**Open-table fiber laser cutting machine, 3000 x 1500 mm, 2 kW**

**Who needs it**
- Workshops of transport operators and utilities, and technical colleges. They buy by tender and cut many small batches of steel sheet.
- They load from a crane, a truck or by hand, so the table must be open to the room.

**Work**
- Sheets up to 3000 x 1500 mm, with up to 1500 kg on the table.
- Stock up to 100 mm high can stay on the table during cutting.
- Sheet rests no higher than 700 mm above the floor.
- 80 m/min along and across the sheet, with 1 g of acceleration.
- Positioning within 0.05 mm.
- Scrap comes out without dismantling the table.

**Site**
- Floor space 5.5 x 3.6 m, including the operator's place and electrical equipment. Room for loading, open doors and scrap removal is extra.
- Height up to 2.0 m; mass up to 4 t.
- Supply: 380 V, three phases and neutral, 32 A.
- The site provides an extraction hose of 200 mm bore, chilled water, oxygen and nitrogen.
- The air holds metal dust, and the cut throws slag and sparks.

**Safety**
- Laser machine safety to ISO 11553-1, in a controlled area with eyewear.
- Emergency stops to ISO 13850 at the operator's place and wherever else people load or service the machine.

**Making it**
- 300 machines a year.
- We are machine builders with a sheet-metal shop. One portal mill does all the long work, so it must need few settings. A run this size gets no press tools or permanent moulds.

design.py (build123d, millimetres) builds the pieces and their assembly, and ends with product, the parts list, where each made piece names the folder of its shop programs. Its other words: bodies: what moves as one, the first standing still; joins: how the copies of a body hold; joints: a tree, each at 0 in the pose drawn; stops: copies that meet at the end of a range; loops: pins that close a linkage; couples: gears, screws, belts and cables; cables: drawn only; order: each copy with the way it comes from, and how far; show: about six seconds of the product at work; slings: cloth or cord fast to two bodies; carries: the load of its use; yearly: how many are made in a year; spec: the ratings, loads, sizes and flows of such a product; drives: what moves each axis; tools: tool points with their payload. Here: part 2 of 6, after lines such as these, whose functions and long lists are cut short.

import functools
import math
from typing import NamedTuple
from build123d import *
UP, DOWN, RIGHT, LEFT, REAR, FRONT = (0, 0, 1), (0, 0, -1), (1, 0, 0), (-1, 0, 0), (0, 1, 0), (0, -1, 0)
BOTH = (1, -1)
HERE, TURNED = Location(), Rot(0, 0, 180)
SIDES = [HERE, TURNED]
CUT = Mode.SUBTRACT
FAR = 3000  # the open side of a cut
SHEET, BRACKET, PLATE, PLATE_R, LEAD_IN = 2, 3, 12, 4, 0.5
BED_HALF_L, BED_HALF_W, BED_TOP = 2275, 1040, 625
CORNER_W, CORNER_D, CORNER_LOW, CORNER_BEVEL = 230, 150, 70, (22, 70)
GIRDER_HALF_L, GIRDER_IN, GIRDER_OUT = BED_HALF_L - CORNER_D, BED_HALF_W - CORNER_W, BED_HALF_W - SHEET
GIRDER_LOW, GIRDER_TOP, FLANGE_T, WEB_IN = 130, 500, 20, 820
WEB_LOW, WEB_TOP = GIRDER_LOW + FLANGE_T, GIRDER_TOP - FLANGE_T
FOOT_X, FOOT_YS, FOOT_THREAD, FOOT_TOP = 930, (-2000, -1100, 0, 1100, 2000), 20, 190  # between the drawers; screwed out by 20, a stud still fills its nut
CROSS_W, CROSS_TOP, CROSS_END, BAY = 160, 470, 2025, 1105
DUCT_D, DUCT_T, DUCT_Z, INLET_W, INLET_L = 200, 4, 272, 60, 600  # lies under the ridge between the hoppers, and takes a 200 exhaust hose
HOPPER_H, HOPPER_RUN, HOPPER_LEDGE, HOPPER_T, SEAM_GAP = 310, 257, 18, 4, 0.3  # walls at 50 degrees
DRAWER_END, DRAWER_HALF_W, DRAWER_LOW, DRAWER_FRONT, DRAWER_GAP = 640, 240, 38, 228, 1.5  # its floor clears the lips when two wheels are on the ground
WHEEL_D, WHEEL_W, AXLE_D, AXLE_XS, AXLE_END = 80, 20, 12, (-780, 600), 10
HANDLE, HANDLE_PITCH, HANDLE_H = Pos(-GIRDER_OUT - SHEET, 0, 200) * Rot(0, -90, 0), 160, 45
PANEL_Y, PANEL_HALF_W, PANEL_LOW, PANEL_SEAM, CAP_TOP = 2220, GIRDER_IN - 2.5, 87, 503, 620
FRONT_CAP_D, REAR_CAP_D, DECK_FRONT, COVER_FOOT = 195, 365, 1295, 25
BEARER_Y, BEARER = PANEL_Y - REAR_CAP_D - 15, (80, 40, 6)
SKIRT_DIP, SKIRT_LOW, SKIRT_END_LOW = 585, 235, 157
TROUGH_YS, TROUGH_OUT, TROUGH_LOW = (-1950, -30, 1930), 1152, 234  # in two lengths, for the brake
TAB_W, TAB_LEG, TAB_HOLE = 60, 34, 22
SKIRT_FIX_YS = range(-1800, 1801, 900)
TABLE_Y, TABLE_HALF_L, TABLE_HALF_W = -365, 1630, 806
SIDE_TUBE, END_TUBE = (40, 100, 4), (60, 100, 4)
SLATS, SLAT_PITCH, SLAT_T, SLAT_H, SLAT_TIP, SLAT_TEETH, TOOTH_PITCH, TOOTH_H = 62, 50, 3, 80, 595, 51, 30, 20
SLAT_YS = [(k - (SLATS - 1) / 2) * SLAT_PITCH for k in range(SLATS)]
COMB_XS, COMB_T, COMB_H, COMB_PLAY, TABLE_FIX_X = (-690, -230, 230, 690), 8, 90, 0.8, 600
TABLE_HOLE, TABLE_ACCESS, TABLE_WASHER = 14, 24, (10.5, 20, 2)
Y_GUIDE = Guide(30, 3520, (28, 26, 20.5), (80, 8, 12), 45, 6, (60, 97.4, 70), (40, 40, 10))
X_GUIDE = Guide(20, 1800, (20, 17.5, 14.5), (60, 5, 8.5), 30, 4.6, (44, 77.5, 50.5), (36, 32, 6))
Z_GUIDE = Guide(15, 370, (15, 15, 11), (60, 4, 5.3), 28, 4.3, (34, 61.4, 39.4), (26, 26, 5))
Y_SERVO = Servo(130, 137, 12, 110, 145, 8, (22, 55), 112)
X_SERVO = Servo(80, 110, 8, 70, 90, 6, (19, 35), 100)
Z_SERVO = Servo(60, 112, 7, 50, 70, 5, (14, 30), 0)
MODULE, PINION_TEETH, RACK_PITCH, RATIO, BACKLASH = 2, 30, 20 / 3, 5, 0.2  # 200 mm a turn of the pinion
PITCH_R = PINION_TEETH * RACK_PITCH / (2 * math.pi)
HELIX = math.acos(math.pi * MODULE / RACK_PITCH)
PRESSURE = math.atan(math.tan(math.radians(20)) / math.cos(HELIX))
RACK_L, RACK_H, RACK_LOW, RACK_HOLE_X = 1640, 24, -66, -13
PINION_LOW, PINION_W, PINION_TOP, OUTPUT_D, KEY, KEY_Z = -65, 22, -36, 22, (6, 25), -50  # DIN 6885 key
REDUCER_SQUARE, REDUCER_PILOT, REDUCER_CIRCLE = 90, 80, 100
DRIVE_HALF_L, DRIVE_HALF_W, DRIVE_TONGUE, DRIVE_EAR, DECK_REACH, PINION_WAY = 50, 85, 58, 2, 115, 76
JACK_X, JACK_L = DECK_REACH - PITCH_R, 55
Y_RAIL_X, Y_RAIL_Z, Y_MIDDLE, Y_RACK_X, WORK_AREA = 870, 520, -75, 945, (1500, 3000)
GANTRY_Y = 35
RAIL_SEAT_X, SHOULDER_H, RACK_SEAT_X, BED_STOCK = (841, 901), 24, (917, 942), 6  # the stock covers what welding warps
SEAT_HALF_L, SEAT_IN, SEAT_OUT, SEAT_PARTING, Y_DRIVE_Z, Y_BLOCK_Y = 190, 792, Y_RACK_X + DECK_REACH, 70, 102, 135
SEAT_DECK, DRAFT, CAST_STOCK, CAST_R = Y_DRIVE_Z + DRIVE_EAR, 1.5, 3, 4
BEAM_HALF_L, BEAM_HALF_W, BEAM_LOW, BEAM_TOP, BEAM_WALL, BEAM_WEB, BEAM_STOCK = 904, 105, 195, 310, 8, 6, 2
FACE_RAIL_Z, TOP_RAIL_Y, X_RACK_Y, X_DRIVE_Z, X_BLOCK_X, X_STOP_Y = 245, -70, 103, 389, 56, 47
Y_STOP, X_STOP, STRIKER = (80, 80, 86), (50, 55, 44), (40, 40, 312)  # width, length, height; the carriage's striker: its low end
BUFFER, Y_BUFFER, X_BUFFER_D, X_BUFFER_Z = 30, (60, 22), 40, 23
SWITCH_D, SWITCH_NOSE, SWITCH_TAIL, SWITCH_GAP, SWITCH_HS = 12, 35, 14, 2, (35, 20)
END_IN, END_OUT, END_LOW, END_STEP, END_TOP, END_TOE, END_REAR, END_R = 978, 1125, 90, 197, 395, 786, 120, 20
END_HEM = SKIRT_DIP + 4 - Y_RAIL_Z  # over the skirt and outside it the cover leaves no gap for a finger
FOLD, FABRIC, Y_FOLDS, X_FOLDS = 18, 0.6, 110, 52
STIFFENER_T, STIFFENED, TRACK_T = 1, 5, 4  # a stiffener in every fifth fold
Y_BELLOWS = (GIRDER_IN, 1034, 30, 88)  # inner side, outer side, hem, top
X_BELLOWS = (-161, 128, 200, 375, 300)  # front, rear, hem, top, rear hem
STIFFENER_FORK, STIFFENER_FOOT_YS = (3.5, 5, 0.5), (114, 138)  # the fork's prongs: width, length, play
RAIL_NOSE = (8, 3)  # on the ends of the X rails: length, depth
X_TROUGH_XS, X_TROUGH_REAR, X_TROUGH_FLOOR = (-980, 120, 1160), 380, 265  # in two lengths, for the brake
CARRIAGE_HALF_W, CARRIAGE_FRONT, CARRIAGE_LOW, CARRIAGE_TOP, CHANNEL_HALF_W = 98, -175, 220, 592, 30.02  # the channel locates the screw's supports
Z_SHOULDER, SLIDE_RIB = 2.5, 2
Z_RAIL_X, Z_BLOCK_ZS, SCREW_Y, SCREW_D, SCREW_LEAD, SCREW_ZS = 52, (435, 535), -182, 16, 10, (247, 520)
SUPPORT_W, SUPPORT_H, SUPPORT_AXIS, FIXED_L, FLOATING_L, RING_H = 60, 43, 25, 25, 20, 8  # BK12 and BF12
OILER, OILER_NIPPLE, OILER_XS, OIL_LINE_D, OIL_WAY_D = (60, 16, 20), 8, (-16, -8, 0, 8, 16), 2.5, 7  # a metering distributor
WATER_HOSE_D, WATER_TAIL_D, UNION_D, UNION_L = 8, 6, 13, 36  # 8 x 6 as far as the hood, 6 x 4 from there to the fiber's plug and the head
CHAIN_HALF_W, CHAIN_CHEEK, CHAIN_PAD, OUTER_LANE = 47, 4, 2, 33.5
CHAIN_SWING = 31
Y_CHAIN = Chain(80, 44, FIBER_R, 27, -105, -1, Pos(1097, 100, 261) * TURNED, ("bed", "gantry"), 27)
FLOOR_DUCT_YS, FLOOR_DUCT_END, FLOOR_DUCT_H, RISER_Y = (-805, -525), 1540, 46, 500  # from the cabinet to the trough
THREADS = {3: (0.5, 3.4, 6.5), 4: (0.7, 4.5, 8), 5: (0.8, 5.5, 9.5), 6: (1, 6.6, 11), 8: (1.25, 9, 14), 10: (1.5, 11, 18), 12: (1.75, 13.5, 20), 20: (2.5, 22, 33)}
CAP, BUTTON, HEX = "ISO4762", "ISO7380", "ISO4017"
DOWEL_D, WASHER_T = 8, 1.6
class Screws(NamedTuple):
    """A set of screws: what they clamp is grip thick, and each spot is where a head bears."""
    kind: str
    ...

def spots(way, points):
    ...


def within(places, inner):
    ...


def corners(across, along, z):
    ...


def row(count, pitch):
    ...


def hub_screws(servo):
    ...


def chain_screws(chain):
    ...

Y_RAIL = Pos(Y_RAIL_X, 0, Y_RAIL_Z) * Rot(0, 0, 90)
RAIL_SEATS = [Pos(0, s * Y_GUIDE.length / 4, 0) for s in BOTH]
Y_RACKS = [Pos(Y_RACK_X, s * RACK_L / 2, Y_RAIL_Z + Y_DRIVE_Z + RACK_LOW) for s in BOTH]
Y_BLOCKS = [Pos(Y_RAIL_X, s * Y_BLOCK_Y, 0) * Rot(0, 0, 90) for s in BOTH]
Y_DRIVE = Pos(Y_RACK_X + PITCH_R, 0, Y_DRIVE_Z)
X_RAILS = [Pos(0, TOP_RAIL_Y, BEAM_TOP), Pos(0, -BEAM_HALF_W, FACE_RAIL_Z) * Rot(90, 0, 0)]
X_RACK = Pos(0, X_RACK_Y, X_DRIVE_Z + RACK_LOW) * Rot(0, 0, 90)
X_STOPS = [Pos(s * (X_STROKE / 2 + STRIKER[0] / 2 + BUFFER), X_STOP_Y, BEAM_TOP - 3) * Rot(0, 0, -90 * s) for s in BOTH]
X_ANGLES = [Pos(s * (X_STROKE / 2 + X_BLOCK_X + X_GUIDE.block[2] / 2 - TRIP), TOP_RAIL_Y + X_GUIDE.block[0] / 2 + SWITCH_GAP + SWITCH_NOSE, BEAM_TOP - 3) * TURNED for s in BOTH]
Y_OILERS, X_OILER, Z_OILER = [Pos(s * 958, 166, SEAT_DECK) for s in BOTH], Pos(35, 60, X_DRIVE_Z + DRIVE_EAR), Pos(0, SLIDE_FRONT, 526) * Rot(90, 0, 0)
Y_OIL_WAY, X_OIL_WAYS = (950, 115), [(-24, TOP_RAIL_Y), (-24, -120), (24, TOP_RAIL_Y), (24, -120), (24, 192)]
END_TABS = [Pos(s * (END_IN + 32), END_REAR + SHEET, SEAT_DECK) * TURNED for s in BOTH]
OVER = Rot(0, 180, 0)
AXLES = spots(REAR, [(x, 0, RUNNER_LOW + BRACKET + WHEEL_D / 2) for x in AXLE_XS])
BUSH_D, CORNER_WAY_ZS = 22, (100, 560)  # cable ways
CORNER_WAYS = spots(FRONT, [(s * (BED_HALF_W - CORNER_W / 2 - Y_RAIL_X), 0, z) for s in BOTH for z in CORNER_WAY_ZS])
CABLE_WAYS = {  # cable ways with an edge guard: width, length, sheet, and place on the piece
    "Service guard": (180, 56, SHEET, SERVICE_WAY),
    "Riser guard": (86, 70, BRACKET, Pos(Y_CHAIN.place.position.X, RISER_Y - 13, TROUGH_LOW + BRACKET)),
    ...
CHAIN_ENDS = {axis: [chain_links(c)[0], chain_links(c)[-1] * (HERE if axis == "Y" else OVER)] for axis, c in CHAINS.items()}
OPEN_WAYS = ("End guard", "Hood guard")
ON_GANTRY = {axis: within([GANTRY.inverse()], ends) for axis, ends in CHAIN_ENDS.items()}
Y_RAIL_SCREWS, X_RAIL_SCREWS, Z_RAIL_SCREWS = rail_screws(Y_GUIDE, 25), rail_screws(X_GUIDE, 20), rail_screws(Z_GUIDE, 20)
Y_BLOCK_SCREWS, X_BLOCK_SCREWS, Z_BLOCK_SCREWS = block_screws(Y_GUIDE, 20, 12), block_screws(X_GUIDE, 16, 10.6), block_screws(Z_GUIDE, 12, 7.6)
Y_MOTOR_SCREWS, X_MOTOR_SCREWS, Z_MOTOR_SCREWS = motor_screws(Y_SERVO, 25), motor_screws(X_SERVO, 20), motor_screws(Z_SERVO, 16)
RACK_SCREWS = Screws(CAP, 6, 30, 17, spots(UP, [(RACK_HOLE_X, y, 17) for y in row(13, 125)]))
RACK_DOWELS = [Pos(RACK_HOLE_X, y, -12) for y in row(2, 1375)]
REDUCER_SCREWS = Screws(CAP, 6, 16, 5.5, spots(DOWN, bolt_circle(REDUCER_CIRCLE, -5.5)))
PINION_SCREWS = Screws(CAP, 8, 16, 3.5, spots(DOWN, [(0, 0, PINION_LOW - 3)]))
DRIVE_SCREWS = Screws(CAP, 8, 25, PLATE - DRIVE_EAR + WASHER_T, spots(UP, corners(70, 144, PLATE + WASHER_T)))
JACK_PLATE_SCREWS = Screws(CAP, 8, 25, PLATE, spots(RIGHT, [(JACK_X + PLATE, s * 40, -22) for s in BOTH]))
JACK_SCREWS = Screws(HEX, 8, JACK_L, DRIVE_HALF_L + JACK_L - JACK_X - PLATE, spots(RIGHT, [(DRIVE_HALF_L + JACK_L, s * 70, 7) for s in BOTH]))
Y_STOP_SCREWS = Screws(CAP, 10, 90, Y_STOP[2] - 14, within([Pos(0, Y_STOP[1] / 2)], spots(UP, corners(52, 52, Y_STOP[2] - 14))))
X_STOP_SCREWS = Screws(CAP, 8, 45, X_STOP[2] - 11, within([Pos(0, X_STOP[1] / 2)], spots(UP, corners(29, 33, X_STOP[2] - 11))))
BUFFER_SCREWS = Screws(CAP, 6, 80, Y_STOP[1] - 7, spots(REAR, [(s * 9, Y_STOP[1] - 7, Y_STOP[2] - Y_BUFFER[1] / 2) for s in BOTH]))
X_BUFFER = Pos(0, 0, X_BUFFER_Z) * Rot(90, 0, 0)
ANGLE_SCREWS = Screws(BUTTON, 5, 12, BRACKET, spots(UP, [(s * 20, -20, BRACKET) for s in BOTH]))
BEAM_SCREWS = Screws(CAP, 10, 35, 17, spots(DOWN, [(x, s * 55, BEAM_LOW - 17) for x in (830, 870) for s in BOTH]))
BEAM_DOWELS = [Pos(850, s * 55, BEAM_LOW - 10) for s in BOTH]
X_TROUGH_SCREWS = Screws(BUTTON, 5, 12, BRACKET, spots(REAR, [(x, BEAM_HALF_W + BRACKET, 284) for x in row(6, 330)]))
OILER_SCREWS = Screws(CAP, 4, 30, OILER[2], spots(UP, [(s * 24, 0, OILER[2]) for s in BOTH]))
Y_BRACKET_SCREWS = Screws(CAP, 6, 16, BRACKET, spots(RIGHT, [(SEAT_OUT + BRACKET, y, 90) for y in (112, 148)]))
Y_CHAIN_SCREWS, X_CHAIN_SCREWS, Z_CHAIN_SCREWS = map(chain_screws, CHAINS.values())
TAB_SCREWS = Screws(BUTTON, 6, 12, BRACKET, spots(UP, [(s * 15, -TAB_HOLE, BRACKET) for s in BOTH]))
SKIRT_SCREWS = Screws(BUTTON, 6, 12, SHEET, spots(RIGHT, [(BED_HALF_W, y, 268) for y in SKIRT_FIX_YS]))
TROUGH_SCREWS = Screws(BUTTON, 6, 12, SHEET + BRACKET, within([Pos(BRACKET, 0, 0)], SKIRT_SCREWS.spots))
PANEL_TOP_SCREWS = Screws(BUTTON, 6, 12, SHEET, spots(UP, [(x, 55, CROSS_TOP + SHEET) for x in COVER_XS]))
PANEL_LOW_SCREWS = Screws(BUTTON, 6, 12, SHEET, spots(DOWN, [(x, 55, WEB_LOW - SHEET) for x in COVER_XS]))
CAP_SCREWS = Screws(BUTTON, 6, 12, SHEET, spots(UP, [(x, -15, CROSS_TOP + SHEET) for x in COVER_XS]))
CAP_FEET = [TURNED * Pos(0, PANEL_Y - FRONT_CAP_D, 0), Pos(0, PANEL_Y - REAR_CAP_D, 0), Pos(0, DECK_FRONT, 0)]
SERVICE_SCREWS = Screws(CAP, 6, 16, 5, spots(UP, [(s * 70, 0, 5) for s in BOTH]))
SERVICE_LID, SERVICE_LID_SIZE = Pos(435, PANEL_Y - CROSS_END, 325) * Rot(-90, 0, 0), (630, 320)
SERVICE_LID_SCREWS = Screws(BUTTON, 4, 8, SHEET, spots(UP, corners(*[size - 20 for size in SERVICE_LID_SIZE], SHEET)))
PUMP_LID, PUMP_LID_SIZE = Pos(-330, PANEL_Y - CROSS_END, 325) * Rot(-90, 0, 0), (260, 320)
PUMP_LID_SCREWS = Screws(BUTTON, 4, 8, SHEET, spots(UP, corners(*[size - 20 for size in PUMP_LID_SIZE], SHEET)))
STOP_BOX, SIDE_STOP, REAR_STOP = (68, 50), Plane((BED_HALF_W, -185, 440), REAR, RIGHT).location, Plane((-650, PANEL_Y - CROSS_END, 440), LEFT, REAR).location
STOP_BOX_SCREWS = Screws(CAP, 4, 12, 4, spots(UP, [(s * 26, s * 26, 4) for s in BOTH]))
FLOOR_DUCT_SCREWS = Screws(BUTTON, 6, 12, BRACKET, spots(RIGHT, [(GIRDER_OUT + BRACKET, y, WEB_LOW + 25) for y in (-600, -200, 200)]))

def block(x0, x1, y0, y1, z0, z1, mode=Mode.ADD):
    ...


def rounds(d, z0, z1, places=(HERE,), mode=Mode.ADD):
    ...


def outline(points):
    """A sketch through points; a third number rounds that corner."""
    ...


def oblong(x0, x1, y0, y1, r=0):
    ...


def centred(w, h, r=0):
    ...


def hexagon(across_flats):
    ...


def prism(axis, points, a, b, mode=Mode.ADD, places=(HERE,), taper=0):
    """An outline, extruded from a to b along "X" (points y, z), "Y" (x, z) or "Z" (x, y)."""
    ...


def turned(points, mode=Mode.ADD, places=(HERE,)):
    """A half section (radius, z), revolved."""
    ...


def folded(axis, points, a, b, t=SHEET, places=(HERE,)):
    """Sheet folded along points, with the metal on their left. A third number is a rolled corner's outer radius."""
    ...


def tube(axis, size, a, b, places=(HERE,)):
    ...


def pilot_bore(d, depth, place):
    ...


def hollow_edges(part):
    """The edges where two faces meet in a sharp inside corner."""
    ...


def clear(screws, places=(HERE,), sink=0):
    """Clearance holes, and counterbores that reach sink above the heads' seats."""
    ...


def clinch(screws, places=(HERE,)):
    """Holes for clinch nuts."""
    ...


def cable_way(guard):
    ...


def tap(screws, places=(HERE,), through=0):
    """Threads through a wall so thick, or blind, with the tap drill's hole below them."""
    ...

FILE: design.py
def make_scrap_drawer():
    """A trolley with welded corners. Its tall front shuts against the girder."""
    x0, x1, y, top, land = -GIRDER_OUT - SHEET, DRAWER_END, DRAWER_HALF_W, GIRDER_LOW - BRACKET - DRAWER_GAP, 5
    with BuildPart() as part:
        folded("X", [(-y, top), (-y, DRAWER_LOW), (y, DRAWER_LOW), (y, top)], x0 + land, x1 - land)
        folded("Y", [(x0, DRAWER_FRONT), (x0, DRAWER_LOW), (x1, DRAWER_LOW), (x1, top)], land - y, y - land)
        for s in BOTH:
            block(x0 + SHEET + SEAM_GAP, x1 - SHEET - SEAM_GAP, s * y, s * (y - SHEET), DRAWER_LOW + land, top)
        for x, z in ((x0, DRAWER_FRONT), (x1 - SHEET, top)):
            block(x, x + SHEET, SHEET + SEAM_GAP - y, y - SHEET - SEAM_GAP, DRAWER_LOW + land, z)
        rounds(AXLE_D + 0.1, -y, y, AXLES, CUT)
    return part.part


def make_drawer_axle():
    half = DRAWER_HALF_W + WHEEL_W + AXLE_END
    with BuildPart() as part:
        rounds(AXLE_D, -half, half)
    return part.part


def make_drawer_wheel():
    bore, hub = AXLE_D / 2 + 0.1, 12
    with BuildPart() as part:
        turned([(bore, 0.2), (hub, 0.2), (hub, 2), (WHEEL_D / 2, 2, 2), (WHEEL_D / 2, WHEEL_W - 2, 2), (hub, WHEEL_W - 2), (hub, WHEEL_W - 0.2), (bore, WHEEL_W - 0.2)])
    return part.part


def make_wheel_clip():
    return washer(AXLE_D - 0.04, 25, 1.5)


def make_drawer_handle():
    y = HANDLE_PITCH / 2
    with BuildPart() as part:
        with BuildLine(Plane.YZ):
            FilletPolyline((-y, 0), (-y, HANDLE_H), (y, HANDLE_H), (y, 0), radius=20)
        with BuildSketch():
            with Locations((0, -y)):
                Circle(6)
        sweep()
    return part.part


def make_deck_bearer():
    with BuildPart() as part:
        tube("X", BEARER, -WEB_IN, WEB_IN, [Pos(0, BEARER_Y, CROSS_TOP - BEARER[1] / 2)])
        tap(CAP_SCREWS, CAP_FEET[1:2], BEARER[2])
    return part.part


# Each seat is two bars, end to end. All are milled and drilled on the welded bed, in one clamping

def make_rail_seat():
    with BuildPart() as part:
        block(*RAIL_SEAT_X, -Y_GUIDE.length / 4, Y_GUIDE.length / 4, GIRDER_TOP, GIRDER_TOP + SHOULDER_H)
        block(Y_RAIL_X - Y_GUIDE.rail[0] / 2, FAR, -FAR, FAR, Y_RAIL_Z, FAR, CUT)
        tap(Y_RAIL_SCREWS, [RAIL_SEATS[1] * Y_RAIL])
    return part.part


def make_rack_seat():
    rack = [Pos(Y_RACK_X, 0, Y_RACKS[0].position.Z)]
    with BuildPart() as part:
        block(*RACK_SEAT_X, -RACK_L / 2, RACK_L / 2, GIRDER_TOP, rack[0].position.Z)
        tap(RACK_SCREWS, rack)
        rounds(DOWEL_D, -2, 12, within(rack, RACK_DOWELS), CUT)
    return part.part


def make_foot_base():
    with BuildPart() as part:
        turned([(0, 0), (50, 0), (50, 10), (20, 23), (8.1, 23), (8.1, 12), (0, 12)])
    return part.part


def make_foot_stud():
    with BuildPart() as part:
        turned([(0, 12), (8, 12, 3), (8, 24), (FOOT_THREAD / 2, 24), (FOOT_THREAD / 2, FOOT_TOP - 2), (8, FOOT_TOP), (0, FOOT_TOP)])
        prism("Z", hexagon(24), 24, 38)
    return part.part


def stop_block(size, screws):
    block(-size[0] / 2, size[0] / 2, 0, size[1], 0, size[2])
    clear(screws, sink=size[2])


def make_y_stop():
    with BuildPart() as part:
        stop_block(Y_STOP, Y_STOP_SCREWS)
        clear(BUFFER_SCREWS, sink=Y_STOP[1])
    return part.part


def make_x_stop():
    with BuildPart() as part:
        stop_block(X_STOP, X_STOP_SCREWS)
        tap(Screws(CAP, 8, 20, 0, [X_BUFFER]))
    return part.part


def make_buffer():
    w, h = Y_BUFFER
    with BuildPart() as part:
        prism("Y", oblong(-w / 2, w / 2, Y_STOP[2] - h, Y_STOP[2], 3), -BUFFER, 0)
        tap(BUFFER_SCREWS, through=8)
    return part.part


def make_x_buffer():
    with BuildPart() as part:
        turned([(0, -20), (4, -20), (4, 0), (X_BUFFER_D / 2, 0), (X_BUFFER_D / 2, BUFFER, 3), (0, BUFFER)])
    return part.part


def make_switch_angle():
    """Its slots set where the switch trips, and the switch's nuts its gap."""
    top, low = SWITCH_HS
    with BuildPart() as part:
        folded("X", [(-30, 0), (0, 0), (0, top + 11)], -32, 32, BRACKET)
        with BuildSketch(Plane.XZ):
            with Locations((0, (top + low) / 2)):
                SlotCenterToCenter(top - low, SWITCH_D + 0.4, rotation=90)
        with BuildSketch():
            with Locations(*[(spot.position.X, spot.position.Y) for spot in ANGLE_SCREWS.spots]):
                SlotCenterToCenter(8, THREADS[ANGLE_SCREWS.d][1])
        extrude(amount=BRACKET, mode=CUT)
    return part.part


def make_limit_switch():
    with BuildPart() as part:
        rounds(SWITCH_D, -SWITCH_TAIL, SWITCH_NOSE)
    return part.part


def make_switch_nut():
    return ring_nut(SWITCH_D, 17, 0, 4)


# The slat table

def make_table_side():
    with BuildPart() as part:
        tube("Y", SIDE_TUBE, END_TUBE[0] - TABLE_HALF_L, TABLE_HALF_L - END_TUBE[0])
    return part.part


def make_table_end():
    with BuildPart() as part:
        tube("X", END_TUBE, -TABLE_HALF_W, TABLE_HALF_W, [Pos(0, 0, END_TUBE[1] / 2)])
        for d, z in ((TABLE_HOLE, 0), (TABLE_ACCESS, END_TUBE[1] - END_TUBE[2])):
            rounds(d, z, z + END_TUBE[2], [Pos(s * TABLE_FIX_X, 0) for s in BOTH], CUT)
    return part.part


def make_table_washer():
    return washer(*TABLE_WASHER)


def make_comb():
    """Its slots have their play on one side. The two inner combs are turned round, so that the four pinch each slat."""
    half = TABLE_HALF_L - END_TUBE[0]
    with BuildPart() as part:
        block(-COMB_T / 2, COMB_T / 2, -half, half, 0, COMB_H)
        prism("X", oblong(-SLAT_T / 2, SLAT_T / 2 + COMB_PLAY, SLAT_TIP - SLAT_H - CROSS_TOP, COMB_H), -COMB_T, COMB_T, CUT, [Pos(0, y, 0) for y in SLAT_YS])
    return part.part


def make_slat():
    half, root = SLAT_TEETH * TOOTH_PITCH / 2, SLAT_H - TOOTH_H
    teeth = [p for x in row(SLAT_TEETH, TOOTH_PITCH) for p in ((x - 1, SLAT_H), (x + 1, SLAT_H), (x + TOOTH_PITCH / 2, root))]
    with BuildPart() as part:
        prism("Y", [(half, 0), (-half, 0), (-half, root), *teeth], -SLAT_T / 2, SLAT_T / 2)
    return part.part


# Covers of the bed

def corner_plan(inset=0):
    x, (dx, dy), r = CORNER_W / 2 - inset, CORNER_BEVEL, 30 - inset
    lean = math.atan2(dx, dy)
    nose, waist = CORNER_W / 2 - dx - inset * math.tan(math.pi / 4 - lean / 2), CORNER_D - dy - inset * math.tan(lean / 2)
    return [(x, 0), (x, waist, r), (nose, CORNER_D - inset, r), (-nose, CORNER_D - inset, r), (-x, waist, r), (-x, 0)]


def make_corner_shell():
    with BuildPart() as part:
        folded("Z", corner_plan(), CORNER_LOW, BED_TOP)
    return part.part


def make_corner_lid():
    with BuildPart() as part:
        prism("Z", corner_plan(SHEET), BED_TOP - SHEET, BED_TOP)
    return part.part


def make_corner_back():
    with BuildPart() as part:
        block(SHEET - CORNER_W / 2, CORNER_W / 2 - SHEET, 0, SHEET, CORNER_LOW, BED_TOP - SHEET)
        rounds(BUSH_D, -SHEET, 0, CORNER_WAYS, CUT)
    return part.part


def make_cable_bush(wall):
    r = BUSH_D / 2
    with BuildPart() as part:
        turned([(r - 3, -wall - 3), (r - 1, -wall - 3), (r + 0.8, -wall - 0.2), (r, -wall - 0.2), (r, 0), (r + 2.5, 0), (r + 2, 2), (r - 3, 2)])
    return part.part


def make_cover_tab():
    with BuildPart() as part:
        folded("X", [(-TAB_LEG, 0), (0, 0), (0, TAB_LEG)], -TAB_W / 2, TAB_W / 2, BRACKET)
        clear(TAB_SCREWS)
    return part.part


def make_skirt():
    end = [(GIRDER_HALF_L - 85, SKIRT_LOW), (GIRDER_HALF_L - 85, SKIRT_END_LOW), (GIRDER_HALF_L - 1, SKIRT_END_LOW), (GIRDER_HALF_L - 1, BED_TOP), (GIRDER_HALF_L - 125, BED_TOP), (GIRDER_HALF_L - 270, SKIRT_DIP)]
    with BuildPart() as part:
        prism("X", end + [(-y, z) for y, z in end[::-1]], GIRDER_OUT, BED_HALF_W)
        clear(SKIRT_SCREWS)
    return part.part


def make_left_skirt():
    with BuildPart() as part:
        add(make_skirt())
        clear(STOP_BOX_SCREWS, [SIDE_STOP * Pos(0, 0, -SHEET)])
    return part.part


def make_bellows_track():
    """The hems and stiffeners of the Y bellows slide on its edge."""
    with BuildPart() as part:
        block(-TRACK_T / 2, TRACK_T / 2, 5 - GIRDER_HALF_L, GIRDER_HALF_L - 5, GIRDER_TOP, Y_RAIL_Z + Y_BELLOWS[2])
        prism("X", centred(TAB_W + 10, 24, PLATE_R), -TRACK_T, TRACK_T, CUT, [Pos(0, y, GIRDER_TOP) for y in SKIRT_FIX_YS])  # over the skirt's tabs
    return part.part


def make_front_panel():
    y, lip = PANEL_Y - CROSS_END, CROSS_W / 2
    with BuildPart() as part:
        folded("X", [(lip - 40, WEB_LOW - SHEET), (lip + 5, WEB_LOW - SHEET), (y - 10, PANEL_LOW), (y, WEB_LOW), (y, PANEL_SEAM), (lip + 5, CROSS_TOP + SHEET), (lip - 40, CROSS_TOP + SHEET)], -PANEL_HALF_W, PANEL_HALF_W)
        clear(PANEL_TOP_SCREWS)
        clear(PANEL_LOW_SCREWS)
    return part.part


def make_rear_panel():
    with BuildPart() as part:
        add(make_front_panel())
        rounds(DUCT_D + 6, 0, FAR, spots(REAR, [(0, 0, DUCT_Z)]), CUT)
        for lid, sizes, screws in ((SERVICE_LID, SERVICE_LID_SIZE, SERVICE_LID_SCREWS), (PUMP_LID, PUMP_LID_SIZE, PUMP_LID_SCREWS)):
            prism("Z", centred(*[size - 40 for size in sizes], 15), -SHEET, 0, CUT, [lid])
            clinch(screws, [lid])
        clinch(STOP_BOX_SCREWS, [REAR_STOP])
        cable_way("Service guard")
    return part.part


def make_service_lid():
    with BuildPart() as part:
        prism("Z", centred(*SERVICE_LID_SIZE, 10), 0, SHEET)
        clear(SERVICE_LID_SCREWS)
    return part.part


def make_pump_lid():
    with BuildPart() as part:
        prism("Z", centred(*PUMP_LID_SIZE, 10), 0, SHEET)
        prism("Z", oblong(-10, 10, 20, 115, 8), 0, SHEET, CUT)  # shows the oil's level
        clear(PUMP_LID_SCREWS)
    return part.part


def make_stop_box():
    side, depth = STOP_BOX
    with BuildPart() as part:
        prism("Z", centred(side, side, 6), 0, depth)
        rounds(16, 0, 14, spots(FRONT, [(0, -side / 2, 15)]))  # cable gland
        clear(STOP_BOX_SCREWS, sink=depth)
    return part.part


def make_stop_mushroom():
    with BuildPart() as part:
        turned([(0, 0), (14, 0), (14, 8), (9, 8), (9, 14), (20, 14), (20, 22, 3), (12, 28, 8), (0, 29)])
    return part.part


def make_edge_guard(name):
    w, h, t, _ = CABLE_WAYS[name]
    with BuildPart() as part:
        prism("Z", centred(w, h, 10), -t, 0)
        prism("Z", centred(w + 4, h + 4, 12), 0, 1.5, places=[HERE, Pos(0, 0, -t - 1.5)])
        prism("Z", centred(w - 5, h - 5, 7.5), -FAR, FAR, CUT)
        if name in OPEN_WAYS:
            block(-FAR, FAR, -FAR, 20, -FAR, FAR, CUT)
    return part.part


def cap(depth):
    y = PANEL_Y - depth
    with BuildPart() as part:
        folded("X", [(PANEL_Y, PANEL_SEAM + 1), (PANEL_Y, CAP_TOP), (y, CAP_TOP), (y, CROSS_TOP + SHEET), (y - COVER_FOOT, CROSS_TOP + SHEET)], -PANEL_HALF_W, PANEL_HALF_W)
        clear(CAP_SCREWS, [Pos(0, y, 0)])
    return part.part


def make_front_cap():
    return cap(FRONT_CAP_D)


def make_rear_cap():
    return cap(REAR_CAP_D)


def make_deck():
    y, z = PANEL_Y - REAR_CAP_D - 3, CROSS_TOP + SHEET
    with BuildPart() as part:
        folded("X", [(y, z), (y, CAP_TOP), (DECK_FRONT, CAP_TOP), (DECK_FRONT, z), (DECK_FRONT - COVER_FOOT, z)], 5 - END_TOE, END_TOE - 5)
        clear(CAP_SCREWS, CAP_FEET[2:])
    return part.part


def y_trough(y0, y1):
    with BuildPart() as part:
        folded("Y", [(BED_HALF_W, SKIRT_LOW + 50), (BED_HALF_W, TROUGH_LOW), (TROUGH_OUT, TROUGH_LOW), (TROUGH_OUT, SKIRT_LOW + 22)], y0, y1, BRACKET)
        cable_way("Riser guard")
        clear(TROUGH_SCREWS)
        clear(Y_CHAIN_SCREWS, CHAIN_ENDS["Y"][:1])
    return part.part


def make_front_trough():
    return y_trough(*TROUGH_YS[:2])


def make_rear_trough():
    return y_trough(*TROUGH_YS[1:])


def make_floor_duct():
    """Covers the fiber and the cables between cabinet and bed, and bears a man's tread."""
    front, rear = FLOOR_DUCT_YS
    with BuildPart() as part:
        folded("X", [(rear, 0), (rear, FLOOR_DUCT_H), (front, FLOOR_DUCT_H), (front, 0)], TROUGH_OUT, FLOOR_DUCT_END, BRACKET)
    return part.part


def make_side_duct():
    with BuildPart() as part:
        folded("Y", [(GIRDER_OUT, WEB_LOW + 45), (GIRDER_OUT, FLOOR_DUCT_H - BRACKET), (TROUGH_OUT - BRACKET, FLOOR_DUCT_H - BRACKET), (TROUGH_OUT - BRACKET, 0)], FLOOR_DUCT_YS[0], RISER_Y - 125, BRACKET)
        block(TROUGH_OUT - 10, FAR, -FAR, FLOOR_DUCT_YS[1] + BRACKET, 0, FAR, CUT)
        block(TROUGH_OUT - 10, TROUGH_OUT, *FLOOR_DUCT_YS, FLOOR_DUCT_H - BRACKET, FLOOR_DUCT_H)
        clear(FLOOR_DUCT_SCREWS)
    return part.part


def make_gas_valves():
    with BuildPart() as part:
        prism("Z", centred(160, 60, 5), 0, 5)
        block(-55, 55, -25, 15, 5, 50)
        prism("Y", oblong(-15, 15, 12, 44, 3), 15, 70, places=[Pos(x, 0, 0) for x in row(3, 36)])  # oxygen, nitrogen, pressure
        rounds(14, 0, 15, spots(FRONT, [(x, -25, 28) for x in row(3, 36)]))
        clear(SERVICE_SCREWS)
    return part.part


def make_water_block():
    with BuildPart() as part:
        prism("Z", centred(160, 60, 5), 0, 5)
        block(-55, 55, -25, 5, 5, 42)
        rounds(14, 0, 15, spots(FRONT, [(x, -25, 28) for x in row(4, 26)]))  # from and to the chiller, to and from the head
        clear(SERVICE_SCREWS)
    return part.part


def make_water_union():
    """Both hoses are pushed in as far as its middle."""
    r, end, hose, tail = UNION_D / 2, UNION_L / 2, WATER_HOSE_D / 2, WATER_TAIL_D / 2
    with BuildPart() as part:
        turned([(hose, -end), (r, -end, 1), (r, end, 1), (tail, end), (tail, 0), (hose, 0)])
    return part.part


def make_oil_pump():
    with BuildPart() as part:
        prism("Z", centred(160, 60, 5), 0, 5)
        prism("Y", oblong(-58, 58, 5, 105, 8), -20, 60)
        prism("Y", oblong(-54, 54, 9, 101, 15), -130, -20)
        rounds(36, 0, 12, spots(REAR, [(25, 60, 80)]))
        clear(SERVICE_SCREWS)
    return part.part


def make_oil_distributor():
    """The main line passes from end to end, and each outlet meters one point; spare ports are plugged."""
    w, d, h = OILER
    with BuildPart() as part:
        prism("Z", centred(w, d, 1), 0, h)
        rounds(9, -w / 2 - OILER_NIPPLE, w / 2 + OILER_NIPPLE, spots(RIGHT, [(0, 0, h / 2)]))
        rounds(6.5, 0, OILER_NIPPLE, spots(FRONT, [(x, -d / 2, h / 2) for x in OILER_XS]))
        clear(OILER_SCREWS)
    return part.part


# Guides

def rail_section(guide, play=0):
    w, h, n = guide.rail[0] / 2 + play, guide.rail[1], guide.rail[2] / 2 + play
    half = [(w, 0), (w, 0.45 * h), (n, 0.58 * h), (n, 0.68 * h), (w, 0.8 * h), (w, h - 1 + play), (w - 1, h + play)]
    return half + [(-y, z) for y, z in half[::-1]]


def rail(guide, screws):
    with BuildPart() as part:
        prism("X", rail_section(guide), -guide.length / 2, guide.length / 2)
        clear(screws, sink=guide.holes[2])
    return part.part


def ball_block(guide):
    w, length, steel = guide.block
    with BuildPart() as part:
        block(-steel / 2, steel / 2, -w / 2, w / 2, guide.gap, guide.height)
        block(-length / 2, length / 2, 1 - w / 2, w / 2 - 1, guide.gap, guide.height - 1.5)  # end caps with wipers
        prism("X", rail_section(guide, 0.05), -length, length, CUT)
        rounds(guide.holes[1], -guide.taps[2], 0, spots(UP, corners(*guide.taps[:2], guide.height)), CUT)
    return part.part


def make_y_rail():
    return rail(Y_GUIDE, Y_RAIL_SCREWS)


def make_x_rail():
    """Its ends are chamfered on crown and flanks, and pick up the forks of the bellows."""
    (run, drop), (w, h, _), end = RAIL_NOSE, X_GUIDE.rail, X_GUIDE.length / 2
    with BuildPart() as part:
        add(rail(X_GUIDE, X_RAIL_SCREWS))
        prism("Y", [(end - run, h), (end, h - drop), (end, h)], -w, w, CUT, SIDES)
        for s in BOTH:
            prism("Z", [(end - run, s * w / 2), (end, s * (w / 2 - drop)), (end, s * w / 2)], 0, h, CUT, SIDES)
    return part.part


def make_z_rail():
    return rail(Z_GUIDE, Z_RAIL_SCREWS)


def make_y_block():
    return ball_block(Y_GUIDE)


def make_x_block():
    return ball_block(X_GUIDE)


def make_z_block():
    return ball_block(Z_GUIDE)


# Rack drives: servo, 5:1 planetary reducer, helical pinion

def make_rack():
    lean, flank, gap = RACK_H * math.tan(HELIX), math.tan(PRESSURE), RACK_PITCH / 4
    root, tip = gap - 1.25 * MODULE * flank, gap + MODULE * flank
    tooth = ((-1.25 * MODULE, root), (MODULE, tip), (MODULE, RACK_PITCH - tip), (-1.25 * MODULE, RACK_PITCH - root))
    teeth = [(x, y + k * RACK_PITCH) for k in range(round(RACK_L / RACK_PITCH)) for x, y in tooth]
    section = outline([(MODULE - RACK_H, RACK_L), (MODULE - RACK_H, 0), (-1.25 * MODULE, 0), *teeth, (-1.25 * MODULE, RACK_L)])
    with BuildPart() as part:
        extrude(Pos(0, -(RACK_L + lean) / 2) * section, math.hypot(lean, RACK_H), dir=Vector(0, lean, RACK_H).normalized())
        clear(RACK_SCREWS, sink=RACK_H)
        rounds(DOWEL_D, 0, 2 * RACK_H, RACK_DOWELS, CUT)
    return part.part


def make_pinion():
    base = PITCH_R * math.cos(PRESSURE)

    def flank(r, tooth, side):
        a = math.acos(min(base / r, 1))
        half = (RACK_PITCH / 2 - BACKLASH) / (2 * PITCH_R) + math.tan(PRESSURE) - PRESSURE - math.tan(a) + a
        angle = 2 * math.pi * tooth / PINION_TEETH + side * half
        return r * math.cos(angle), r * math.sin(angle)

    radii, twist = (PITCH_R - 1.25 * MODULE, PITCH_R, PITCH_R + MODULE), math.degrees(PINION_W * math.tan(HELIX) / PITCH_R)
    with BuildSketch(Plane.XY.offset(PINION_LOW).rotated((0, 0, twist / 2))) as section:
        with BuildLine():
            for k in range(PINION_TEETH):
                for side in BOTH:
                    ThreePointArc(*[flank(r, k, side) for r in radii])
                Line(flank(radii[2], k, -1), flank(radii[2], k, 1))
                Line(flank(radii[0], k, 1), flank(radii[0], k + 1, -1))
        make_face()
    with BuildPart() as part:
        add(Solid.extrude_linear_with_rotation(section.sketch.face(), (0, 0, PINION_LOW), (0, 0, PINION_W), -twist))
        rounds(40, PINION_LOW + PINION_W, PINION_TOP)
        rounds(OUTPUT_D, PINION_LOW, PINION_TOP, mode=CUT)
        block(0, OUTPUT_D / 2 + 2.8, -KEY[0] / 2, KEY[0] / 2, PINION_LOW, PINION_TOP, CUT)
    return part.part


def make_key():
    with BuildPart() as part:
        with BuildSketch(Plane.YZ.offset(OUTPUT_D / 2 - 3.5)):
            with Locations((0, KEY_Z)):
                SlotOverall(KEY[1], KEY[0], rotation=90)
        extrude(amount=KEY[0])
    return part.part


def make_pinion_washer():
    return washer(9, 30, 3)


def make_reducer_output():
    r = OUTPUT_D / 2 - 0.005
    with BuildPart() as part:
        turned([(0, PINION_LOW + 0.5), (r - 1, PINION_LOW + 0.5), (r, PINION_LOW + 1.5), (r, PINION_TOP), (14, PINION_TOP), (14, 0), (30, 0), (30, 40), (8.1, 40), (8.1, 20), (0, 20)])
        add(make_key(), mode=CUT)
        tap(PINION_SCREWS, through=16)
    return part.part


def reducer(servo, screws):
    with BuildPart() as part:
        turned([(0, PINION_TOP + 2), (24, PINION_TOP + 2), (26, -10), (REDUCER_PILOT / 2 - 1, -10), (REDUCER_PILOT / 2 - 0.02, -9), (REDUCER_PILOT / 2 - 0.02, 0), (0, 0)])
        prism("Z", centred(REDUCER_SQUARE, REDUCER_SQUARE, 8), 0, 20)
        rounds(REDUCER_SQUARE - 2, 20, 72)
        prism("Z", centred(*[max(servo.square, REDUCER_SQUARE)] * 2, 8), 72, servo.reducer)
        rounds(12, 0, FAR, [hub_screws(servo).spots[0]], CUT)  # the way to the hub's screw
        turned([(0, PINION_TOP), (14.03, PINION_TOP), (14.03, -0.05), (30.03, -0.05), (30.03, 40.05), (12, 40.05), (12, 42.95), (20.03, 42.95), (20.03, 52.05), (15, 52.05), (15, 56), (28, 56),
                (28, servo.reducer - 5), (servo.pilot / 2, servo.reducer - 5), (servo.pilot / 2, servo.reducer), (0, servo.reducer)], CUT)
        tap(REDUCER_SCREWS, through=14)
        tap(screws, [Pos(0, 0, servo.reducer)], 16)
    return part.part


def reducer_hub(servo):
    """The reducer's input: the sun's shaft, and a slit hub that a screw clamps on the motor's shaft."""
    top = servo.reducer - 8
    with BuildPart() as part:
        turned([(0, 20.1), (8, 20.1), (8, 43), (20, 43), (20, 52), (14, 52), (14, top - 16), (26, top - 16), (26, top), (0, top)])
        rounds(servo.shaft[0], servo.reducer - servo.shaft[1] - 2, top, mode=CUT)
        block(-0.75, 0.75, 0, 26, top - 24, top, CUT)
        clear(hub_screws(servo), sink=20)
        tap(hub_screws(servo), through=26)
    return part.part


def motor(servo, screws):
    s, n, cap_z, r = servo.square / 2, servo.circle / math.sqrt(8) - servo.thread, 0.78 * servo.length, servo.shaft[0] / 2
    quarter = [(s, -n), (s, n), (n, n, servo.thread / 2)]  # the corners are fluted for the screws
    with BuildPart() as part:
        turned([(0, -3), (servo.pilot / 2 - 0.5, -3), (servo.pilot / 2 - 0.02, -2.5), (servo.pilot / 2 - 0.02, 0), (0, 0)])
        prism("Z", centred(servo.square, servo.square, 4), 0, servo.flange)
        prism("Z", [(c * p[0] - d * p[1], d * p[0] + c * p[1], *p[2:]) for c, d in ((1, 0), (0, 1), (-1, 0), (0, -1)) for p in quarter], servo.flange, cap_z)
        rounds(0.85 * servo.square, cap_z, servo.length)  # encoder cap
        prism("X", oblong(-8, 8, cap_z - 22, cap_z - 2, 3), s, s + 18, places=[Pos(0, y, 0) for y in row(2, 20)])  # keyed plugs: power, encoder
        turned([(0, -3), (r + 0.03, -3), (r + 0.03, 14.95), (s / 2 + 0.5, 14.95), (s / 2 + 0.5, cap_z - 9.95), (r + 0.03, cap_z - 9.95), (r + 0.03, cap_z + 6), (0, cap_z + 6)], CUT)
        clear(screws)
    return part.part


def rotor(servo):
    r, drum, cap_z = servo.shaft[0] / 2, servo.square / 4, 0.78 * servo.length
    with BuildPart() as part:
        turned([(0, -servo.shaft[1]), (r - 0.5, -servo.shaft[1]), (r, 0.5 - servo.shaft[1]), (r, 15), (drum, 15), (drum, cap_z - 10), (r, cap_z - 10), (r, cap_z + 5), (0, cap_z + 5)])
    return part.part


def make_y_reducer():
    return reducer(Y_SERVO, Y_MOTOR_SCREWS)


def make_x_reducer():
    return reducer(X_SERVO, X_MOTOR_SCREWS)


def make_y_clamp_hub():
    return reducer_hub(Y_SERVO)


def make_x_clamp_hub():
    return reducer_hub(X_SERVO)


def make_y_motor():
    return motor(Y_SERVO, Y_MOTOR_SCREWS)


def make_x_motor():
    return motor(X_SERVO, X_MOTOR_SCREWS)


def make_z_motor():
    return motor(Z_SERVO, Z_MOTOR_SCREWS)


def make_y_rotor():
    return rotor(Y_SERVO)


def make_x_rotor():
    return rotor(X_SERVO)


def make_z_rotor():
    return rotor(Z_SERVO)


DRIVE_SLOT = (14, 9)  # lets the pinion move into mesh
DRIVE_PLATE_CUTS = {
    "flange seat": (-FAR, FAR, -REDUCER_SQUARE / 2 - 2, REDUCER_SQUARE / 2 + 2, 0, FAR),
    "rear ear": (-FAR, FAR, DRIVE_TONGUE, FAR, -FAR, DRIVE_EAR),
    "front ear": (-FAR, FAR, -FAR, -DRIVE_TONGUE, -FAR, DRIVE_EAR),
}

def make_drive_plate():
    with BuildPart() as part:
        prism("Z", centred(2 * DRIVE_HALF_L, 2 * DRIVE_HALF_W, PLATE_R), -PLATE, PLATE)
        for cut in DRIVE_PLATE_CUTS.values():
            block(*cut, CUT)
        pilot_bore(REDUCER_PILOT, PLATE, HERE)
        clear(REDUCER_SCREWS, sink=PLATE)
        with BuildSketch():
            with Locations(*[(spot.position.X, spot.position.Y) for spot in DRIVE_SCREWS.spots]):
                SlotOverall(*DRIVE_SLOT)
        extrude(amount=PLATE, mode=CUT)
    return part.part


def make_drive_washer():
    return washer(8.4, 16, WASHER_T)


def make_jack_plate():
    with BuildPart() as part:
        prism("X", oblong(-DRIVE_HALF_W, DRIVE_HALF_W, SEAT_PARTING - Y_DRIVE_Z, 20, 4), JACK_X, JACK_X + PLATE)
        clear(JACK_PLATE_SCREWS)
        tap(JACK_SCREWS, through=PLATE)
    return part.part


def drive_deck(place):
    """The holes of a deck that carries a rack drive."""
    rounds(PINION_WAY, -40, 0, [place], CUT)
    tap(DRIVE_SCREWS, [place])
    tap(JACK_PLATE_SCREWS, [place])


# The gantry

SEAT_POCKETS = [(oblong(810, 890, -82, 82, 12), BEAM_LOW - 19), *[(oblong(925, 1035, s * 100, s * 174, 12), SEAT_DECK - 16) for s in BOTH]]


def seat_pocket(plan, ceiling):
    with BuildPart() as part:
        prism("Z", plan, SEAT_PARTING, ceiling, taper=DRAFT)
        fillet(part.edges().group_by(Axis.Z)[-1], CAST_R)
    return part.part


def seat_casting():
    y, top, beam = SEAT_HALF_L + CAST_STOCK, SEAT_DECK + CAST_STOCK, BEAM_LOW + CAST_STOCK
    with BuildPart() as part:
        prism("Z", oblong(SEAT_IN, SEAT_OUT + CAST_STOCK, -y, y), SEAT_PARTING, top, taper=DRAFT)
        prism("Z", oblong(SEAT_IN, SEAT_IN + 18, 5 - y, y - 5), SEAT_PARTING, BEAM_LOW - 3, taper=DRAFT)  # inner wall
        prism("Z", [(SEAT_IN, -102), (908, -102, 12), (908, 102, 12), (SEAT_IN, 102)], SEAT_PARTING, beam, taper=DRAFT)  # pedestal
        for s in BOTH:
            prism("Z", oblong(Y_RAIL_X - 33, Y_RAIL_X + 33, s * 95, s * y), SEAT_PARTING, Y_GUIDE.height - CAST_STOCK, taper=DRAFT)  # feet
        fillet(hollow_edges(part.solid()), CAST_R)
        add([seat_pocket(*pocket) for pocket in SEAT_POCKETS], mode=CUT)
    return part.part


SEAT_CUTS = {
    "feet": (-FAR, FAR, -FAR, FAR, -FAR, Y_GUIDE.height),
    "front end": (-FAR, FAR, -FAR, -SEAT_HALF_L, -FAR, FAR),
    "rear end": (-FAR, FAR, SEAT_HALF_L, FAR, -FAR, FAR),
    "outer face": (SEAT_OUT, FAR, -FAR, FAR, -FAR, FAR),
    "beam seat": (-FAR, FAR, -FAR, FAR, BEAM_LOW, FAR),
    "deck": (915, FAR, -FAR, FAR, SEAT_DECK, FAR),
    "drive way": (915, FAR, -DRIVE_TONGUE - 0.2, DRIVE_TONGUE + 0.2, Y_DRIVE_Z - PLATE - 1, FAR),
}
CUTTER_R = 10  # left in the closed corners of a drive way


def make_beam_seat():
    with BuildPart() as part:
        add(seat_casting())
        for name, cut in SEAT_CUTS.items():
            prism("Z", oblong(*cut[:4], CUTTER_R + 0.5 if name == "drive way" else 0), *cut[4:], CUT)
        drive_deck(Y_DRIVE)
        clear(Y_BLOCK_SCREWS, Y_BLOCKS, sink=60)
        rounds(THREADS[10][2], 0, 5, BEAM_SCREWS.spots, CUT)
        clear(BEAM_SCREWS)
        rounds(DOWEL_D, -2, 10, BEAM_DOWELS, CUT)
        # Tapped at both ends, so that one seat serves both sides
        tap(TAB_SCREWS, [END_TABS[0], TURNED * END_TABS[1]], 16)
        tap(Y_BRACKET_SCREWS, [HERE, Pos(0, -260, 0)])
        tap(OILER_SCREWS, [Y_OILERS[0], TURNED * Y_OILERS[1]], 16)
        rounds(2 * OIL_WAY_D, SEAT_PARTING, SEAT_DECK, [Pos(Y_OIL_WAY[0], s * Y_OIL_WAY[1]) for s in BOTH], CUT)
    return part.part


def beam_section():
    """The extrusion (y, z): its outline, with stock on the seats and the underside, and its four voids."""
    y, low, top, rack, web, mid = BEAM_HALF_W, BEAM_LOW, BEAM_TOP, X_RACK.position.Z, BEAM_WEB / 2, 268
    top_edge, face_edge = TOP_RAIL_Y + X_GUIDE.rail[0] / 2, FACE_RAIL_Z - X_GUIDE.rail[0] / 2
    outer = [(3 - y, low - BEAM_STOCK), (y, low - BEAM_STOCK), (y, rack + 1), (75, rack + 1), (75, top - 3), (-12, top - 3), (-12, top + 1), (top_edge + 10, top + 1), (top_edge + 10, top + 3),
             (top_edge - 1, top + 3), (top_edge - 1, top + 1), (3 - y, top + 1), (3 - y, 260), (-y - 1, 260), (-y - 1, face_edge + 1), (-y - 3, face_edge + 1), (-y - 3, face_edge - 9), (3 - y, face_edge - 9)]
    floor, land, front, rear = low - BEAM_STOCK + BEAM_WALL, BEAM_LOW + 20, 3 - y + BEAM_WALL, y - BEAM_WALL
    lower = [[(s * web, floor), (s * 40, floor), (s * 44, land), (s * 66, land), (s * 70, floor), (wall, floor), (wall, mid - web), (s * web, mid - web)] for s, wall in ((1, rear), (-1, 15 - y))]
    upper = [[(front, mid + web), (-web, mid + web), (-web, top - 15), (front, top - 15)],
             [(web, mid + web), (rear, mid + web), (rear, top - 15), (web, top - 15)]]
    return outer, lower + upper


BEAM_CUTS = {
    "top rail seat": (-FAR, FAR, -FAR, TOP_RAIL_Y + X_GUIDE.rail[0] / 2, BEAM_TOP, FAR),
    "right foot": (END_TOE - 6, FAR, -FAR, FAR, -FAR, BEAM_LOW),
    "left foot": (-FAR, 6 - END_TOE, -FAR, FAR, -FAR, BEAM_LOW),
    "rack seat": (-FAR, FAR, 65, FAR, X_RACK.position.Z, FAR),
    "face rail seat": (-FAR, FAR, -FAR, -BEAM_HALF_W, FACE_RAIL_Z - X_GUIDE.rail[0] / 2, FACE_RAIL_Z + 20),
}


def make_beam():
    outer, voids = beam_section()
    with BuildPart() as part:
        prism("X", outer, -BEAM_HALF_L, BEAM_HALF_L)
        for void in voids:
            prism("X", void, -FAR, FAR, CUT)
        for cut in BEAM_CUTS.values():
            block(*cut, CUT)
        tap(X_RAIL_SCREWS, X_RAILS, 15)
        tap(X_STOP_SCREWS, X_STOPS, 12)
        tap(ANGLE_SCREWS, X_ANGLES, 12)
        tap(RACK_SCREWS, [X_RACK])
        tap(BEAM_SCREWS, SIDES, 20)
        tap(X_TROUGH_SCREWS, through=BEAM_WALL)
        rounds(DOWEL_D, -2, 12, within([X_RACK], RACK_DOWELS), CUT)
        rounds(DOWEL_D, 10, 22, within(SIDES, BEAM_DOWELS), CUT)
    return part.part


def x_trough(x0, x1):
    floor = X_TROUGH_FLOOR - BRACKET
    with BuildPart() as part:
        folded("X", [(BEAM_HALF_W, floor + 35), (BEAM_HALF_W, floor), (X_TROUGH_REAR - 20, floor)], max(x0, -BEAM_HALF_L), min(x1, BEAM_HALF_L), BRACKET)
        folded("X", [(END_REAR + 10, floor), (X_TROUGH_REAR, floor), (X_TROUGH_REAR, floor + 73)], x0, x1, BRACKET)
        cable_way("Trough guard")
        clear(X_TROUGH_SCREWS)
        clear(X_CHAIN_SCREWS, ON_GANTRY["X"][:1])
    return part.part


def make_left_trough():
    return x_trough(*X_TROUGH_XS[:2])


def make_right_trough():
    return x_trough(*X_TROUGH_XS[1:])


def make_y_chain_bracket():
    link = ON_GANTRY["Y"][1].position
    z = link.Z + Y_CHAIN.height / 2 + CHAIN_PAD
    with BuildPart() as part:
        folded("Y", [(SEAT_OUT, SEAT_DECK - 2), (SEAT_OUT, z), (link.X + CHAIN_HALF_W, z)], link.Y + 10, link.Y + Y_CHAIN.pitch - 10, BRACKET)
        clear(Y_BRACKET_SCREWS)
        clear(Y_CHAIN_SCREWS, ON_GANTRY["Y"][1:])
    return part.part


def make_end_front():
    with BuildPart() as part:
        prism("Y", [(END_TOE, END_LOW), (GIRDER_OUT - 2, END_LOW), (GIRDER_OUT - 2, END_HEM), (END_OUT, END_HEM), (END_OUT, END_TOP, END_R), (END_IN, END_TOP), (END_IN, END_STEP), (END_TOE, END_STEP, 2 * SHEET)], -SHEET / 2, SHEET / 2)
    return part.part


def make_end_back():
    with BuildPart() as part:
        prism("Y", [(END_IN, SEAT_DECK), (END_OUT, SEAT_DECK), (END_OUT, END_TOP, END_R), (END_IN, END_TOP)], -SHEET / 2, SHEET / 2)
        cable_way("End guard")
    return part.part


def make_end_shell():
    half = (SEAT_HALF_L + END_REAR) / 2
    with BuildPart() as part:
        folded("Y", [(END_OUT, END_HEM), (END_OUT, END_TOP, END_R), (END_IN, END_TOP)], -half, half)
    return part.part


def make_end_frame():
    way = DRIVE_HALF_W + 7
    with BuildPart() as part:
        block(-SHEET / 2, SHEET / 2, -SEAT_HALF_L, END_REAR, SEAT_DECK, END_TOP - SHEET)
        block(-SHEET, SHEET, -way, way, 0, X_BELLOWS[3] - FOLD - 1, CUT)
    return part.part


def make_end_ledge():
    with BuildPart() as part:
        folded("Y", [(END_IN, END_STEP), (END_TOE, END_STEP), (END_TOE, END_LOW)], -COVER_FOOT / 2, COVER_FOOT / 2)
    return part.part


def bellows(axis, edge, a, b, folds, feet=()):
    """Pleated cloth from a to b, with a flat cuff at each end and stiffeners between. edge(inset) is the line of a fold; feet are outlines on each stiffener."""
    start, step, way = a + 1, (b - a - 2) / (2 * folds), Vector(RIGHT if axis == "X" else REAR)
    ribs = [outline(edge(inset) + edge(inset + FABRIC)[::-1]).face() for inset in (0, FOLD)]
    planes = [Plane.YZ.offset(start + k * step) if axis == "X" else Plane.XZ.offset(-start - k * step) for k in range(2 * folds + 1)]
    with BuildPart() as part:
        loft([plane * ribs[k % 2] for k, plane in enumerate(planes)], ruled=True, clean=False)
        prism(axis, edge(0) + edge(FOLD + FABRIC)[::-1], a, start, places=[HERE, Pos(way * (b - start))])
        for plan in (edge(FABRIC / 2) + edge(FOLD + FABRIC)[::-1], *feet):
            prism(axis, plan, start - STIFFENER_T / 2, start + STIFFENER_T / 2, places=[Pos(way * 2 * step * k) for k in range(STIFFENED, folds, STIFFENED)])
    return part.part


def y_fold(inset):
    x, (hem, top) = (Y_BELLOWS[1] - Y_BELLOWS[0]) / 2 - inset, Y_BELLOWS[2:]
    return [(-x, hem), (-x, top - inset), (x, top - inset), (x, hem)]


def x_fold(inset):
    front, rear, hem, top, rear_hem = X_BELLOWS
    return [(front + inset, hem), (front + inset, top - inset), (rear - inset, top - inset), (rear - inset, rear_hem)]


def make_front_bellows():
    return bellows("Y", y_fold, -GIRDER_HALF_L, GANTRY_Y - SEAT_HALF_L, Y_FOLDS)


def make_rear_bellows():
    return bellows("Y", y_fold, GANTRY_Y + SEAT_HALF_L, GIRDER_HALF_L, Y_FOLDS)


def make_beam_bellows():
    """Each stiffener rides with a fork on the top rail, and with a foot on the trough's floor."""
    (_, rear, _, top, hem), (prong, length, play), (heel, toe) = X_BELLOWS, STIFFENER_FORK, STIFFENER_FOOT_YS
    crown, flank = BEAM_TOP + X_GUIDE.rail[1], X_GUIDE.rail[0] / 2 + play
    half = [(flank, crown), (flank, crown - length), (flank + prong, crown - length), (flank + prong, top - FOLD)]
    fork = [(TOP_RAIL_Y + s * y, z) for s in BOTH for y, z in half[::s]]
    foot = [(heel, X_TROUGH_FLOOR), (toe, X_TROUGH_FLOOR), (rear - FOLD / 4, hem + FOLD / 4), (heel, hem + FOLD / 4)]
    return bellows("X", x_fold, 0, END_IN - CARRIAGE_HALF_W, X_FOLDS, (fork, foot))


# Energy chains

def make_chain_link(chain, end=False):
    p, r, outer, inner = chain.pitch, chain.height / 2, CHAIN_HALF_W - CHAIN_CHEEK, CHAIN_HALF_W - 2 * CHAIN_CHEEK
    first, second = ([side * Pos(0, y, 0) * Rot(0, 90, 0) for side in (HERE, OVER)] for y in (0, p))
    # The two flats of a link's nose stop it on the link before; an end bracket swings freely.
    reach, swing = r + 0.85, math.radians(CHAIN_SWING)
    nose = [(-r, -r, r - 1), (-r, r, r - 1)] if end else [(0, -r), (-reach, -0.75 * r), (-reach, reach * math.tan(swing / 2), reach), ((r * math.sin(swing) - reach) / math.cos(swing), r)]
    with BuildPart() as part:
        rounds(2 * r, inner, outer - 0.2, second)
        for s in BOTH:
            prism("X", [*nose, (p - r - 1, r), (p - r - 1, -r)], s * outer, s * CHAIN_HALF_W)
            block(s * inner, s * outer, r + 1, p - r - 1, -r, r)
            block(s * inner, s * (outer - 0.2), r + 1, p, -r, r)
        rounds(11.8, inner, CHAIN_HALF_W, second)
        rounds(12, outer, CHAIN_HALF_W, first, CUT)
        for s in BOTH:  # cross bars and dividers
            block(-inner, inner, p / 2 - 10, p / 2 + 10, s * (r - 4), s * r)
            block(s * chain.divider - 1, s * chain.divider + 1, p / 2 - 6, p / 2 + 6, 4 - r, r - 4)
        if end:
            block(-inner, inner, p / 2 - 10, p / 2 + 10, -r - CHAIN_PAD, -r)
            tap(chain_screws(chain), through=CHAIN_PAD + 4)
    return part.part


# Carriage and Z unit

FACE_PAD_Y, TOP_PAD_Z, CARRIAGE_DECK, CARRIAGE_REAR = -BEAM_HALF_W - X_GUIDE.height, BEAM_TOP + X_GUIDE.height, X_DRIVE_Z + DRIVE_EAR, X_RACK_Y + DECK_REACH


def carriage_casting():
    stock, back, under = 1.5 * CAST_STOCK, -140, 356
    deck, front = CARRIAGE_DECK + stock, CARRIAGE_FRONT - Z_SHOULDER - CAST_STOCK
    section = [(front, CARRIAGE_LOW - 3), (FACE_PAD_Y + stock, CARRIAGE_LOW - 3), (FACE_PAD_Y + stock, 272), (back, 281), (back, under, 8), (-98, under, 6),
               (-98, TOP_PAD_Z - stock), (-26, TOP_PAD_Z - stock), (-26, under, 6), (CARRIAGE_REAR + stock, under), (CARRIAGE_REAR + stock, deck), (back, deck, 12),
               (back, CARRIAGE_TOP + stock), (front, CARRIAGE_TOP + stock)]
    with BuildPart() as part:
        for s in BOTH:
            prism("X", section, 0, s * (CARRIAGE_HALF_W + CAST_STOCK), taper=DRAFT)
            prism("X", [(back - 10, deck - 10), (55, deck - 10), (back - 10, CARRIAGE_TOP - 15)], 0, s * 10, taper=DRAFT)  # gusset
            prism("X", oblong(X_STOP_Y - STRIKER[1] / 2, X_STOP_Y + STRIKER[1] / 2, STRIKER[2], under + 15, 6), 0, s * STRIKER[0] / 2, taper=DRAFT)  # meets the X buffers
        fillet(hollow_edges(part.solid()), CAST_R)
    return part.part


CARRIAGE_CUTS = {
    "right side": (CARRIAGE_HALF_W, FAR, -FAR, FAR, -FAR, FAR),
    "left side": (-FAR, -CARRIAGE_HALF_W, -FAR, FAR, -FAR, FAR),
    "front": (-FAR, FAR, -FAR, CARRIAGE_FRONT - Z_SHOULDER, -FAR, FAR),
    "right rail seat": (Z_RAIL_X - Z_GUIDE.rail[0] / 2, FAR, -FAR, CARRIAGE_FRONT, -FAR, FAR),
    "left rail seat": (-FAR, Z_GUIDE.rail[0] / 2 - Z_RAIL_X, -FAR, CARRIAGE_FRONT, -FAR, FAR),
    "screw channel": (-CHANNEL_HALF_W, CHANNEL_HALF_W, -FAR, SCREW_Y + SUPPORT_AXIS, -FAR, FAR),
    "top": (-FAR, FAR, -FAR, FAR, CARRIAGE_TOP, FAR),
    "face pad": (-FAR, FAR, FACE_PAD_Y, FACE_PAD_Y + 25, -FAR, 278),
    "top pad": (-FAR, FAR, -105, -20, -FAR, TOP_PAD_Z),
    "rear": (-FAR, FAR, CARRIAGE_REAR, FAR, -FAR, FAR),
    "deck": (-FAR, FAR, 50, FAR, CARRIAGE_DECK, FAR),
    "drive way": (-DRIVE_TONGUE - 0.2, DRIVE_TONGUE + 0.2, 73, FAR, X_DRIVE_Z - PLATE - 1, FAR),
}
